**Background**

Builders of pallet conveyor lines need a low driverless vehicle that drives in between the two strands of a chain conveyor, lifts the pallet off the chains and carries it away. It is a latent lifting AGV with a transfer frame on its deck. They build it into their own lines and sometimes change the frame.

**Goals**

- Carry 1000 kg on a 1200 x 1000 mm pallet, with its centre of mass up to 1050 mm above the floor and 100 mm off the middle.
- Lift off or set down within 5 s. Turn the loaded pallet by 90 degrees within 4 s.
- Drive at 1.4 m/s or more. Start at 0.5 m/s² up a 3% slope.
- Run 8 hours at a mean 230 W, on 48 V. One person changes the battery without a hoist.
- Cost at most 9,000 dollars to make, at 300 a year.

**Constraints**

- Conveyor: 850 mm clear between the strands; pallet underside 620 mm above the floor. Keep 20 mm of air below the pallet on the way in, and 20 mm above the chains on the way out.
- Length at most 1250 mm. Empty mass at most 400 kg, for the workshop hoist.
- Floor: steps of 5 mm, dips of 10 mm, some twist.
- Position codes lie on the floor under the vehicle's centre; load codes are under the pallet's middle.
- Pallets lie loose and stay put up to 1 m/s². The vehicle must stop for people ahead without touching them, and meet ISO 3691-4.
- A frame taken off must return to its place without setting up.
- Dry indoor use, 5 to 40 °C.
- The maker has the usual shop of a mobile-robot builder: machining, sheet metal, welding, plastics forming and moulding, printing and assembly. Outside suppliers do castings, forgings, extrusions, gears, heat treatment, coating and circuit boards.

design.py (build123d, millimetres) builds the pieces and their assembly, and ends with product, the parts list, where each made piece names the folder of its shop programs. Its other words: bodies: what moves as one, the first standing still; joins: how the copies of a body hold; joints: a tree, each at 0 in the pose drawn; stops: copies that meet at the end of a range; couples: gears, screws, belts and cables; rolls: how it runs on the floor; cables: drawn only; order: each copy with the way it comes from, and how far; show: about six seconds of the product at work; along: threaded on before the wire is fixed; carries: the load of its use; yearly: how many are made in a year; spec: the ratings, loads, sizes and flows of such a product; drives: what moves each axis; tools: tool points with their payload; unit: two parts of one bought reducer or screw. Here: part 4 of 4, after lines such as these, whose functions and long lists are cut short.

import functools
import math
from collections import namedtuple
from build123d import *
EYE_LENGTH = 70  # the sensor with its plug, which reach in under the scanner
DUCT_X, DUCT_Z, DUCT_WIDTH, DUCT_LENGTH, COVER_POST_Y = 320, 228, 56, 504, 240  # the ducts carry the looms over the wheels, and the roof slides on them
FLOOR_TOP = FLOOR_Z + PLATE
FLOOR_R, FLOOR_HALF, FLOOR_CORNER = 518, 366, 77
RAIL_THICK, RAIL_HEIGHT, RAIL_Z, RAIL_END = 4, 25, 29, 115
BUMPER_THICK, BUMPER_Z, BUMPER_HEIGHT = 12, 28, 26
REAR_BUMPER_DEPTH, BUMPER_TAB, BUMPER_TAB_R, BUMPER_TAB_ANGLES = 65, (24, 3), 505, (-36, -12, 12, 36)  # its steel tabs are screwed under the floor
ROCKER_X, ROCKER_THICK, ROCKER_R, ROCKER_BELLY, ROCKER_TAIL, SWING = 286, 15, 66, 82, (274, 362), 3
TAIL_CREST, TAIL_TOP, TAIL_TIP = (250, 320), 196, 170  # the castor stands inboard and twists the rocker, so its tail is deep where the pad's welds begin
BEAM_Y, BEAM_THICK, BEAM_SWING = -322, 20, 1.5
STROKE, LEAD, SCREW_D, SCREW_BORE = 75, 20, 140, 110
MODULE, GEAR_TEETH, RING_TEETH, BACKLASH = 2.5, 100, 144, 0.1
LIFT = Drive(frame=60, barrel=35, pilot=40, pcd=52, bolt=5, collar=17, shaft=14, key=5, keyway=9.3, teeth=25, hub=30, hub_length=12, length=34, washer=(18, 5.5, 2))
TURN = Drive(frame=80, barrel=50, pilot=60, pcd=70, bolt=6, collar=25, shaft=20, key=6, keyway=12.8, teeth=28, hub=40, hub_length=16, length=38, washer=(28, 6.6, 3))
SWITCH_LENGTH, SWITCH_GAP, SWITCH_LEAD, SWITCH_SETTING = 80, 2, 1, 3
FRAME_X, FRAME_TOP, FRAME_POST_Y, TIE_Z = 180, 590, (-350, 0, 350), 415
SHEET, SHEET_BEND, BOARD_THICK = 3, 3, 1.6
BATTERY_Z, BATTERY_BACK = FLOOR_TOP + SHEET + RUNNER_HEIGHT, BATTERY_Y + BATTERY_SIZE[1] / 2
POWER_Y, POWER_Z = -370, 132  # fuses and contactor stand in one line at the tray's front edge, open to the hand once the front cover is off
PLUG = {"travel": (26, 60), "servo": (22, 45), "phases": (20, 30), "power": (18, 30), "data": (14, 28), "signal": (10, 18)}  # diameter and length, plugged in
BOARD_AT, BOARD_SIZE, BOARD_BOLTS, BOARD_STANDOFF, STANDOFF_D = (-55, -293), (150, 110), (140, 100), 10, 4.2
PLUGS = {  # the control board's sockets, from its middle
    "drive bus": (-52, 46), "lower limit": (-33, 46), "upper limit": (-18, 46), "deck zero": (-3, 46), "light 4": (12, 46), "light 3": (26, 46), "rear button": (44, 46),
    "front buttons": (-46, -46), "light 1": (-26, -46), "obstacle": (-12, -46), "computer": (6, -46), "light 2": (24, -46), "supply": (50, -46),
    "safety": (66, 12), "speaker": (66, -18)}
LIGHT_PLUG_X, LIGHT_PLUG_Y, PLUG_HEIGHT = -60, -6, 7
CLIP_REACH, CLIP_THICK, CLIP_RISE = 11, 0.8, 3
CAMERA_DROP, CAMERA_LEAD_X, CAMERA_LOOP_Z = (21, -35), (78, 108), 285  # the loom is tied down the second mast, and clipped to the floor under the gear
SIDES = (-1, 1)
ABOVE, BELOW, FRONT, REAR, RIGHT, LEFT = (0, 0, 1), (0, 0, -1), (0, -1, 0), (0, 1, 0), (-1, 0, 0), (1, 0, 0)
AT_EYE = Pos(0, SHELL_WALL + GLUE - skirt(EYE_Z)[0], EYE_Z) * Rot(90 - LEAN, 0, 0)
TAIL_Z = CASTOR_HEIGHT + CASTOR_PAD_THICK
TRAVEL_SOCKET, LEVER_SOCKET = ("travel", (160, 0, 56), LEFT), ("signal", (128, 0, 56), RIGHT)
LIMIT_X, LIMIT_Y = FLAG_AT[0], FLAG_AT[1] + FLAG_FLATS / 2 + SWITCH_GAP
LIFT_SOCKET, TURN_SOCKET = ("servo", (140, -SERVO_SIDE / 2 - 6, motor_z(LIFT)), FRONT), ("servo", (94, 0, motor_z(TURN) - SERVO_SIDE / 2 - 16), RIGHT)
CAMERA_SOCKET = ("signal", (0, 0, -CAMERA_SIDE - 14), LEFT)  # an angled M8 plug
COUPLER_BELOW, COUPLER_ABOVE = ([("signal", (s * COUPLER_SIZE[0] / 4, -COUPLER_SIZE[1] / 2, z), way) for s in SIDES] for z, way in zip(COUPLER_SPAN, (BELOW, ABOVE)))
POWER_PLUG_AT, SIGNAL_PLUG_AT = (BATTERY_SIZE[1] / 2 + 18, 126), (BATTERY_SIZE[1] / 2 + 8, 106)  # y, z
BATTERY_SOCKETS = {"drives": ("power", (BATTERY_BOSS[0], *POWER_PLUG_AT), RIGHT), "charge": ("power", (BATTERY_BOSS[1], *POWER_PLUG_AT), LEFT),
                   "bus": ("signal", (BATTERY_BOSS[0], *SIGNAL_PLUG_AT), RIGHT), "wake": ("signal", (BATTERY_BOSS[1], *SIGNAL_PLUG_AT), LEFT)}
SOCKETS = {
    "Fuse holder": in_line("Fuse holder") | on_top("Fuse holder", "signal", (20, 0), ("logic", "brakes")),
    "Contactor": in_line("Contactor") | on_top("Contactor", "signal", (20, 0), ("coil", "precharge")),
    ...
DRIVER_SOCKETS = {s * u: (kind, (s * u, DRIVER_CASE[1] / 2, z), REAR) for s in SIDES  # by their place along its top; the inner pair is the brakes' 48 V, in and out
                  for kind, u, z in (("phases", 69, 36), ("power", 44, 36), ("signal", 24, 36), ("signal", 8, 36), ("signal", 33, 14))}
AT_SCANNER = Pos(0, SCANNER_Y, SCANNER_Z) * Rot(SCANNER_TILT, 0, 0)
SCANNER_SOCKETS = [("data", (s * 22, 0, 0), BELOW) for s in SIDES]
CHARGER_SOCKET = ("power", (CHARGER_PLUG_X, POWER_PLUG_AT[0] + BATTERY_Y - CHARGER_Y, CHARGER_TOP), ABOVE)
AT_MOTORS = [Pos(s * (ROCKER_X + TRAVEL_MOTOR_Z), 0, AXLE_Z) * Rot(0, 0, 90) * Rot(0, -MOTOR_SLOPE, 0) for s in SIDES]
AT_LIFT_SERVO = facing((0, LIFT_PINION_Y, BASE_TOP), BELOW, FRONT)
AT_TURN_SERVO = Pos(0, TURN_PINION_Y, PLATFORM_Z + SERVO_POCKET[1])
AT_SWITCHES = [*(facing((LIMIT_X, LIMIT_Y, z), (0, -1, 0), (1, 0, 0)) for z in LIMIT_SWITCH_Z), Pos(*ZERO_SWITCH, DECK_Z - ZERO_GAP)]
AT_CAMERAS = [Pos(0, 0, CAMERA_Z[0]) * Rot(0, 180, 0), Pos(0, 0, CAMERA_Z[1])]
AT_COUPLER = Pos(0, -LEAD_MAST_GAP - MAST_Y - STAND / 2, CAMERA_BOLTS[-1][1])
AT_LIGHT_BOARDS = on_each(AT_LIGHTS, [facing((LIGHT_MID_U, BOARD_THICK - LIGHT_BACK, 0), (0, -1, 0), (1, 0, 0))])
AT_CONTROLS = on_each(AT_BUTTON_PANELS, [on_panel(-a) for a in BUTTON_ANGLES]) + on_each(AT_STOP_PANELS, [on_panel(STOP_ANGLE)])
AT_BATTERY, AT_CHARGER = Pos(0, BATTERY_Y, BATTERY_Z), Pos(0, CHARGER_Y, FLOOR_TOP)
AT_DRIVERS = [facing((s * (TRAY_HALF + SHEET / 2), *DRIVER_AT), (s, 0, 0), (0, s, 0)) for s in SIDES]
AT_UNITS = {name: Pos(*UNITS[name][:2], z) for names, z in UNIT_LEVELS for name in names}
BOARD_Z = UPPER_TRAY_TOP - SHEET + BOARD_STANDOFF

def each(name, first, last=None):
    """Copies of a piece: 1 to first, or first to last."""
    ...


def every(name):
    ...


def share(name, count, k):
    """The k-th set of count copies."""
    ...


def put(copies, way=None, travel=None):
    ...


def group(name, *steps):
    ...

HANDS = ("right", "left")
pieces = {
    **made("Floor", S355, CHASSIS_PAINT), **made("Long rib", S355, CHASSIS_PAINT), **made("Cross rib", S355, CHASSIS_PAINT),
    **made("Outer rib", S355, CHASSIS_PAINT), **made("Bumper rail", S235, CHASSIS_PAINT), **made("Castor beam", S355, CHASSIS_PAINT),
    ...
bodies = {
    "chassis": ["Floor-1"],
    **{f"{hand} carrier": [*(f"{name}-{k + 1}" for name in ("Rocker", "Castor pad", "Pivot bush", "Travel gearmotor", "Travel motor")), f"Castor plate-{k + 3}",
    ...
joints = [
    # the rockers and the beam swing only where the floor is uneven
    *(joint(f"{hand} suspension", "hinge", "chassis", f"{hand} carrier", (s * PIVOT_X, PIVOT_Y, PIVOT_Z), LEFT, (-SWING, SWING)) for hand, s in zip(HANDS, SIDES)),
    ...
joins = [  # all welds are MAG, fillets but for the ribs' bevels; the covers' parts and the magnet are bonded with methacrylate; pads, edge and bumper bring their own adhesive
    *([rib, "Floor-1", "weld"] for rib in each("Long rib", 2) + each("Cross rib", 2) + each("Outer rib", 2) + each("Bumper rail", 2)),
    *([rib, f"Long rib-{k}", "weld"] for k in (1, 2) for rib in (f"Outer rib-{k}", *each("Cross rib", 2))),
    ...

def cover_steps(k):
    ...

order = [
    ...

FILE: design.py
    put("@frame", ABOVE, 40), put(every("Frame screw"), ABOVE, 40),
    put("Battery-1", REAR, 330),
    group("retainer", put("Battery retainer-1"), put("Charging block-1", REAR, 40), put(every("Charger screw") + each("Battery pad", 2), FRONT, 20)),
    {"put": ["@retainer"], "path": [[0, 3, 0], [0, 0, 16], [0, 120, 0]]}, put(each("Tray screw", 5, 6), ABOVE, 30),
    # cameras and covers go in last, and come out first; the cameras are plugged into their coupler through the deck's hole
    group("cameras", put("Camera mast-1"), put(each("Camera", 2), FRONT, 40), put(each("Sensor screw", 4), REAR, 20)),
    put("@cameras", ABOVE, 275), put(each("Mast screw", 2), ABOVE, 275),
    *cover_steps(0), *cover_steps(1),
]


def laid(d, body, corners):
    """A run on one body, along the straights between its corners, bent at a little over three diameters."""
    points = [Vector(corner) for corner in corners]
    ways = [(b - a).normalized() for a, b in zip(points, points[1:])]
    through = [(points[0], ways[0])]
    for corner, a, b in zip(points[1:], ways, ways[1:]):
        setback = 3.2 * d * math.tan(math.radians(a.get_angle(b)) / 2)
        through += [(corner - a * setback, a), (corner + b * setback, b)]
    through.append((points[-1], ways[-1]))
    return [[body, [round(v, 2) for v in point], [round(v, 4) for v in way]] for point, way in through]


def cable(d, finish, *corners, to=None):
    """A cable on the chassis. With to, a moving body and the corners on it, it goes on to them in a free bow, which takes the joint's travel."""
    return {"d": d, "finish": finish, "through": laid(d, "chassis", corners) + (laid(d, *to) if to else [])}


def behind(place, depth, run=24):
    """From the back of a unit straight on inwards."""
    return [(place * Pos(0, 0, -z)).position for z in (depth, depth + run)]


def to_plug(name, z):
    """Down from that height into a socket of the control board."""
    x, y = (a + b for a, b in zip(BOARD_AT, PLUGS[name]))
    return [(x, y, z), (x, y, BOARD_Z + BOARD_THICK + PLUG_HEIGHT)]


def from_light(k):
    return behind(AT_LIGHT_BOARDS[k - 1] * Pos(LIGHT_PLUG_X, LIGHT_PLUG_Y, 0), PLUG_HEIGHT, 22)


def lead(place, socket, run=None):
    """The end of a plug, and a point so far on in line with it."""
    kind, point, way = socket
    return [(place * Pos(Vector(point) + Vector(way) * (PLUG[kind][1] + more))).position for more in ((0, run) if run else (0,))]


def upright(place, socket, z):
    """From the end of an upright plug to that height."""
    end, = lead(place, socket)
    return [end, (end.X, end.Y, z)]


def from_unit(name, socket, z=None):
    return upright(AT_UNITS[name], SOCKETS[name][socket], z) if z else lead(AT_UNITS[name], SOCKETS[name][socket])


def to_unit(name, socket, z=None):
    return from_unit(name, socket, z)[::-1]


def to_driver(side, along, z):
    """Down from that height into the socket that lies so far behind the driver's middle."""
    return upright(AT_DRIVERS[side > 0], DRIVER_SOCKETS[side * along], z)[::-1]


POWER, MOTOR, SIGNAL, DATA, SAFETY = "#b02018 rubber", "#e06a10 rubber", "grey rubber", "#2f8f5b rubber", "#e8c520 rubber"
LOOM_Z, ON_FLOOR, EDGE_X, EDGE_Y = DUCT_Z + 12, FLOOR_TOP + CLIP_RISE, FLOOR_HALF + RAIL_THICK + BUMPER_THICK / 2, RAIL_END + 3
OVER_TAIL, OVER_PAD, PLUG_RUN = TAIL_TOP + 20, TAIL_Z + 28, 2  # leads cross the rockers' tails and the beam's pads at these heights; a bow begins so far from its plug


def duct(x, rear, front):
    """Forwards through a duct, in the lane at x."""
    return [(x, rear, LOOM_Z), (x, front, LOOM_Z)]


def past_beam(side):
    """From a duct's mouth round the tip of the castor beam, and down into line with the fuses and the contactor."""
    return [(side * 327, -288, OVER_PAD), (side * 320, -345, OVER_PAD), (side * 205, POWER_Y, OVER_PAD), (side * 160, POWER_Y, POWER_Z)]


def from_camera(k):
    """Up beside the cameras, and over into the coupler."""
    end, out = lead(AT_CAMERAS[k], CAMERA_SOCKET, 17)
    return [end, out, (out.X, out.Y, CAMERA_LOOP_Z), *upright(AT_COUPLER, COUPLER_ABOVE[k], CAMERA_LOOP_Z)[::-1]]


def from_coupler(k, y, z):
    """Down the second mast and past its foot, along the floor through the clips, and up in front of the lift."""
    x, drop_x, drop_y = CAMERA_LEAD_X[k], SIDES[k] * CAMERA_DROP[0], CAMERA_DROP[1]
    side = [(drop_x, y, ON_FLOOR)] * (y != drop_y)
    return [*upright(AT_COUPLER, COUPLER_BELOW[k], 100), (drop_x, drop_y, 70), (drop_x, drop_y, ON_FLOOR), *side, (x, y, ON_FLOOR), (x, -208, ON_FLOOR), (x, -208, z), (199, -208, z)]


def from_edge(end, x):
    """From the right end of a safety edge inwards, past the wheel."""
    return [(-EDGE_X, end * EDGE_Y, 46), (-EDGE_X, end * 103, 46), (x, end * 103, ON_FLOOR)]


# Supply rails. Every cable is sheathed, carries its own return, and ends in a keyed plug
#   48 V drives, 40 A: battery - fuse holder (60 A, slow) - contactor (100 A) - driver 2 - driver 1, in silicone twin cable of 2 x 6 mm2.
#                      Both travel motors at their peak draw 95 A for three seconds; the battery gives 120 A for as long.
#                      The precharge module bridges the contactor with 22 ohm (2.2 A), and lets it close once the drivers stand at 90%.
#   48 V logic, 10 A:  fuse holder (10 A) - converter. Charging, 40 A: charging block - battery. The main switch wakes the battery's BMS.
#   48 V brakes, 1 A:  fuse holder (3 A), ahead of the contactor - driver 1 - driver 2. It feeds their brake release only, never their power stages.
#   24 V, 8 A:         converter - computer (cameras, Wi-Fi client), safety relay (scanner, contactor coil) and control board.
#   5 V, 0.5 A and 3.3 V, 0.2 A: made on the control board, for its processor, gyro and CAN.
# Driver 1: right travel motor and turn motor. Driver 2: left travel motor and lift motor. Each motor has one hybrid cable (orange) with
#   its phases (travel 20 A, 60 A peak; lift and turn 10 A, 30 A peak), its encoder and its brake.
# Brakes: the drivers feed them from the drives' rail. While the rear push button is held and that rail is dead, they free the two travel brakes
#   from the brakes' rail, so that a stopped robot can be pushed away. With a flat battery the levers on the motors do it. Each lever's switch
#   is an input of the safety relay: while one stands open, STO and contactor stay off and can't be reset.
# Control board: CAN and 24 V logic to both drivers, CAN to the BMS, serial link to the computer; inputs for the lower limit, upper limit and
#   deck zero switches, the obstacle sensor, four buttons and the safety relay's state; outputs for four light boards, button lamps and speaker.
# Safety relay (yellow): two-channel inputs for both emergency stops, the scanner, the front edge, the rear bumper, both brake levers and the two
#   travel encoders, and the contactor's mirror contact. By speed it switches the scanner's field from 0.6 to 1.6 m, so that each field reaches
#   a person who lies 200 high. On a trip the drivers brake at 0.5 m/s2, which the lighter tyre still grips down a slope of 3%; then it drops their STO inputs
#   and the contactor, and the brakes close. Edge, bumper or a failed ramp drop them at once. It allows 1.1 m/s forwards, to stop within 1.6 m, and 0.1 m/s at most in reverse: the laden robot
#   then stands 27 mm after the first touch (10 to trip, 10 in 100 ms of delay, 7 to brake down a slope of 3%), of the 45 that the bumper gives.
#   The outer front button resets it through a contact of its own. There is no fan.
# Computer (green): Ethernet to the scanner, both cameras (through their coupler), the Wi-Fi client and the service port; the leads of cameras
#   and client carry their 24 V.
# The looms lie in the two ducts, and the covers' leads have a spare loop so that a cover can be set aside; ties and loops are left off
cables = [
    cable(10, POWER, *lead(AT_BATTERY, BATTERY_SOCKETS["drives"], 39), (-200, 445, 184), (-327, 340, 215), *duct(-327, 280, -288), *past_beam(-1), *to_unit("Fuse holder", "in")),
    cable(10, POWER, *from_unit("Fuse holder", "out"), *to_unit("Contactor", "in")),
    cable(10, POWER, *to_driver(1, -44, 259)[::-1], (327, 327, 259), *duct(327, 255, -288), *past_beam(1), *to_unit("Contactor", "out")),
    cable(10, POWER, *to_driver(1, 44, 262)[::-1], *to_driver(-1, 44, 262)),
    cable(10, POWER, *upright(AT_CHARGER, CHARGER_SOCKET, BATTERY_Z + POWER_PLUG_AT[1]), *lead(AT_BATTERY, BATTERY_SOCKETS["charge"])),
    cable(5, POWER, *from_unit("Contactor", "precharge", 182), *to_unit("Precharge module", "contactor", 182)),
    cable(5, POWER, *from_unit("Fuse holder", "logic", 182), *to_unit("Converter", "in", 182)),
    cable(5, POWER, *from_unit("Fuse holder", "brakes", 255), (-305, -275, 255), (-305, 272, 255), *to_driver(-1, -33, 255)),  # 48 V to free the brakes
    cable(5, POWER, *to_driver(-1, 33, 259)[::-1], *to_driver(1, 33, 259)),
    cable(5, POWER, *from_unit("Converter", "computer", 195), (199, -256, 195), *to_unit("Computer", "supply", 195)),
    cable(5, POWER, *from_unit("Converter", "safety", 150), (-199, -256, 150), *to_unit("Safety relay", "supply", 150)),
    cable(5, POWER, *from_unit("Converter", "board", 192), (-5, -376, 192), (-5, -376, 243), *to_plug("supply", 243)),
    cable(4, POWER, *behind(AT_CONTROLS[4], 40), (220, 392, 164), (200, 440, 164), *lead(AT_BATTERY, BATTERY_SOCKETS["wake"], 148)[::-1]),  # main switch to BMS
    *(cable(12, MOTOR, *to_driver(s, 69, 248)[::-1], (s * 198, 422, 248), to=(f"{HANDS[k]} carrier", lead(AT_MOTORS[k], TRAVEL_SOCKET, PLUG_RUN)[::-1]))
      for k, s in enumerate(SIDES)),
    cable(9, MOTOR, *to_driver(1, -69, 256)[::-1], (317, 302, 256), *duct(317, 250, -296), *lead(AT_LIFT_SERVO, LIFT_SOCKET, 236)[::-1]),
    cable(9, MOTOR, *to_driver(-1, -69, 238)[::-1], (-150, 238, 238), (-150, 238, 200), to=("platform", lead(AT_TURN_SERVO, TURN_SOCKET, 50)[::-1])),
    cable(5, SIGNAL, *to_driver(-1, -24, 216)[::-1], (-312, 310, 216), *duct(-312, 268, -284), *to_plug("drive bus", LOOM_Z)),
    cable(5, SIGNAL, *to_driver(1, 24, 259)[::-1], *to_driver(-1, 24, 259)),  # drive bus, STO, encoder and brake release, driver to driver
    cable(4, SIGNAL, *lead(AT_BATTERY, BATTERY_SOCKETS["bus"], 96), (-192, 450, 164), (-192, 410, 164), (-192, 410, 215), *to_driver(-1, 8, 215)),
    cable(3, SIGNAL, *behind(AT_CONTROLS[5] * Pos(-4, 4, 0), 32, 11), (284, 378, 210), *to_driver(1, -8, 210)),  # brake release
    cable(3, SIGNAL, *behind(AT_SWITCHES[0], SWITCH_LENGTH, 26), (LIMIT_X, 8, 190), (-211, 8, 190), (-211, -226, 190), (-211, -226, 248), (-110, -226, 248), *to_plug("lower limit", 248)),
    cable(3, SIGNAL, *behind(AT_SWITCHES[1], SWITCH_LENGTH, 12), (-205, -6, 184), (-205, -220, 184), (-205, -220, 253), (-95, -220, 253), *to_plug("upper limit", 253)),
    cable(3, SIGNAL, *to_plug("deck zero", 238)[::-1], (-58, -216, 238), (-135, -216, 238), (-135, -216, 207), to=("platform", behind(AT_SWITCHES[2], SWITCH_LENGTH, 40)[::-1])),
    cable(3, SIGNAL, *behind(AT_EYE, EYE_LENGTH, 14), (-52, -429, 160), (-67, -385, 176), (-67, -385, 240), *to_plug("obstacle", 240)),
    cable(4, SIGNAL, *behind(AT_CONTROLS[0], 32), (-160, -402, 176), (-112, -372, 176), (-112, -372, 240), *to_plug("front buttons", 240)),
    *(cable(3, SIGNAL, *behind(AT_CONTROLS[k] * Pos(0, y, 0), 32, 14), *behind(AT_CONTROLS[k + 1] * Pos(0, y, 0), 32, 14)[::-1]) for k, y in ((0, 5), (1, -5))),
    cable(4, SIGNAL, *behind(AT_CONTROLS[5] * Pos(4, 4, 0), 32, 13), (280, 372, 202), (305, 305, OVER_TAIL + 10), *duct(305, 272, -279), *to_plug("rear button", LOOM_Z)),
    cable(4, SIGNAL, *from_light(1), (-140, -428, 110), (-130, -428, 176), (-84, -378, 176), (-84, -378, 240), *to_plug("light 1", 240)),
    cable(4, SIGNAL, *from_light(2), (140, -432, 100), (50, -402, 100), (-31, -386, 176), (-31, -386, 240), *to_plug("light 2", 240)),
    cable(4, SIGNAL, *from_light(3), (190, 388, 75), (190, 388, 160), (310, 330, OVER_TAIL), *duct(310, 280, -287), (0, -264, LOOM_Z), *to_plug("light 3", LOOM_Z)),
    cable(4, SIGNAL, *from_light(4), (-190, 388, 75), (-190, 388, 160), (-318, 325, OVER_TAIL), *duct(-318, 272, -293), (-60, -272, LOOM_Z), *to_plug("light 4", LOOM_Z)),
    cable(3, SIGNAL, *lead(AT_UNITS["Speaker"], SOCKETS["Speaker"]["board"], 11), (30, -326, 244), *to_plug("speaker", 244)),
    cable(4, SIGNAL, *from_unit("Computer", "board", 254), (180, -325, 254), *to_plug("computer", 254)),
    cable(4, SAFETY, *from_unit("Safety relay", "board", 248), (-225, -281, 248), *to_plug("safety", 248)),
    cable(4, SAFETY, *from_unit("Safety relay", "coil", 160), (-199, -300, 160), (-110, -345, 170), (35, -345, 170), *to_unit("Contactor", "coil", 183)),  # and mirror contact
    cable(5, SAFETY, *to_driver(-1, -8, 224)[::-1], (-306, 300, 224), *duct(-306, 262, -274), (-306, -274, 195), *to_unit("Safety relay", "drivers", 195)),  # STO and encoders
    cable(4, SAFETY, *behind(AT_CONTROLS[6], 40), (190, -398, 164), (-150, -398, 164), (-225, -350, 164), *to_unit("Safety relay", "front stop", 164)),
    cable(4, SAFETY, *behind(AT_CONTROLS[7], 40), (-225, 385, 185), (-300, 295, OVER_TAIL), *duct(-300, 268, -267), (-300, -267, 210), *to_unit("Safety relay", "rear stop", 210)),
    cable(3, SAFETY, *behind(AT_CONTROLS[2], 32, 8), (-276, -370, 162), (-238, -310, 162), (-225, -220, 142), *to_unit("Safety relay", "reset", 142)),
    cable(3, SAFETY, *from_edge(-1, -335), (-335, -170, ON_FLOOR), (-335, -170, 142), *to_unit("Safety relay", "front edge", 142)),
    cable(3, SAFETY, *from_edge(1, -168), (-168, -205, ON_FLOOR), (-189, -205, ON_FLOOR), (-189, -205, 140), *to_unit("Safety relay", "rear bumper", 140)),
    cable(4, SAFETY, *from_unit("Safety relay", "right lever", 135), to=("right carrier", lead(AT_MOTORS[0], LEVER_SOCKET, PLUG_RUN)[::-1])),
    cable(4, SAFETY, *from_unit("Safety relay", "left lever", 172), (-251, -345, 172), (-150, -404, 164), (100, -404, 164), (150, -404, 172), (275, -335, 172), (275, -30, 172), (255, -30, 172),
          to=("left carrier", lead(AT_MOTORS[1], LEVER_SOCKET, PLUG_RUN)[::-1])),
    *(cable(5, finish, *lead(AT_SCANNER, SCANNER_SOCKETS[s > 0], 22), (s * 105, -422, 122), (s * 105, -422, z), (s * 225, -340, z), *to_unit(name, "scanner", z))
      for s, name, z, finish in ((-1, "Safety relay", 159, SAFETY), (1, "Computer", 176, DATA))),
    *(cable(5, DATA, *from_camera(k)) for k in (0, 1)),
    cable(5, DATA, *from_coupler(0, -80, 186), *to_unit("Computer", "floor camera", 186)),
    cable(5, DATA, *from_coupler(1, CAMERA_DROP[1], 176), *to_unit("Computer", "load camera", 176)),
    cable(5, DATA, *lead(AT_UNITS["Wireless client"], SOCKETS["Wireless client"]["computer"], 77), *to_unit("Computer", "wireless", 222)),
    cable(5, DATA, *behind(AT_CONTROLS[3], 32), (200, 405, 190), (300, 292, OVER_TAIL), *duct(300, 266, -270), (300, -270, 195), *to_unit("Computer", "service", 195)),
]

product = {
    "name": "Latent lifting AGV with a conveyor transfer frame",
    "yearly": 300,
    "pieces": pieces,
    "bodies": bodies,
    "joins": joins,
    "joints": joints,
    "stops": [
        *({"joint": f"{hand} suspension", "at": at, "between": [f"Rocker-{k + 1}", buffer]} for k, hand in enumerate(HANDS) for at, buffer in zip((SWING, -SWING), share("Buffer", 2, k))),
        *({"joint": "front suspension", "at": s * BEAM_SWING, "between": ["Castor beam-1", buffer]} for s, buffer in zip(SIDES, each("Buffer", 5, 6))),
        {"joint": "lift", "at": 0, "between": ["Guide bush-1", "Guide foot-1"]},
        {"joint": "lift", "at": STROKE, "between": ["Guide bush-1", "Stop washer-1"]}],
    "couples": [  # named from the axes back; in truth each pinion drives, and the screw raises the platform
        {"follows": "screw", "drive": "lift", "ratio": -360 / LEAD, "between": ["Ball screw-1", "Ball nut-1"], "unit": True},
        {"follows": "lift pinion", "drive": "screw", "ratio": -GEAR_TEETH / LIFT.teeth, "between": ["Pinion-1", "Lift gear-1"]},
        {"follows": "turn pinion", "drive": "turntable", "ratio": -RING_TEETH / TURN.teeth, "between": ["Turn pinion-1", "Slewing toothed ring-1"]}],
    "drives": [  # 2.39 N m x 20 at the wheels; 1.27 N m x 64 on a 20 mm lead; 1.27 N m x 206 at the turntable, where the brake gives 309 N m and the reducer bears 565
        *({"joint": f"{hand} wheel", "by": [f"Travel gearmotor-{k}", f"Travel output-{k}"], "rated": 43, "peak": 120, "speed": 900, "brake": True} for k, hand in enumerate(HANDS, 1)),
        {"joint": "lift", "by": ["Lift gearmotor-1", "Lift output-1"], "rated": 19000, "peak": 30000, "speed": 15.6, "brake": True},
        {"joint": "turntable", "by": ["Turn gearmotor-1", "Turn output-1"], "rated": 200, "peak": 380, "speed": 48, "brake": True}],
    "tools": [{"on": "Deck-1", "at": [0, 0, FRAME_TOP], "payload_kg": 1000}],
    "rolls": {"along": list(FRONT), "wheels": [*([f"{hand} wheel", f"Tyre-{k}"] for k, hand in enumerate(HANDS, 1)), *([f"castor roll {k}", f"Castor wheels-{k}"] for k in (1, 2, 3, 4))]},
    "carries": [{"on": each("Bearer", 2), "newtons": 9810}],
    "cables": cables,
    "order": order,
    "show": [
        {"light": True, "seconds": 0.3}, {"move": {"roll": -120}, "seconds": 1.2}, {"move": {"lift": STROKE}, "seconds": 1.3}, {"move": {"roll": 500}, "seconds": 1.4},
        {"move": {"turntable": 180}, "seconds": 2}, {"move": {"lift": 0}, "seconds": 1.2}],
    "spec": {"grams": 300000, "size": [2 * (FLOOR_HALF + RAIL_THICK + BUMPER_THICK), 2 * (FLOOR_R + RAIL_THICK) + BUMPER_THICK + REAR_BUMPER_DEPTH, FRAME_TOP],
             "volts": 48, "watts": 230, "run_hours": 8},
}
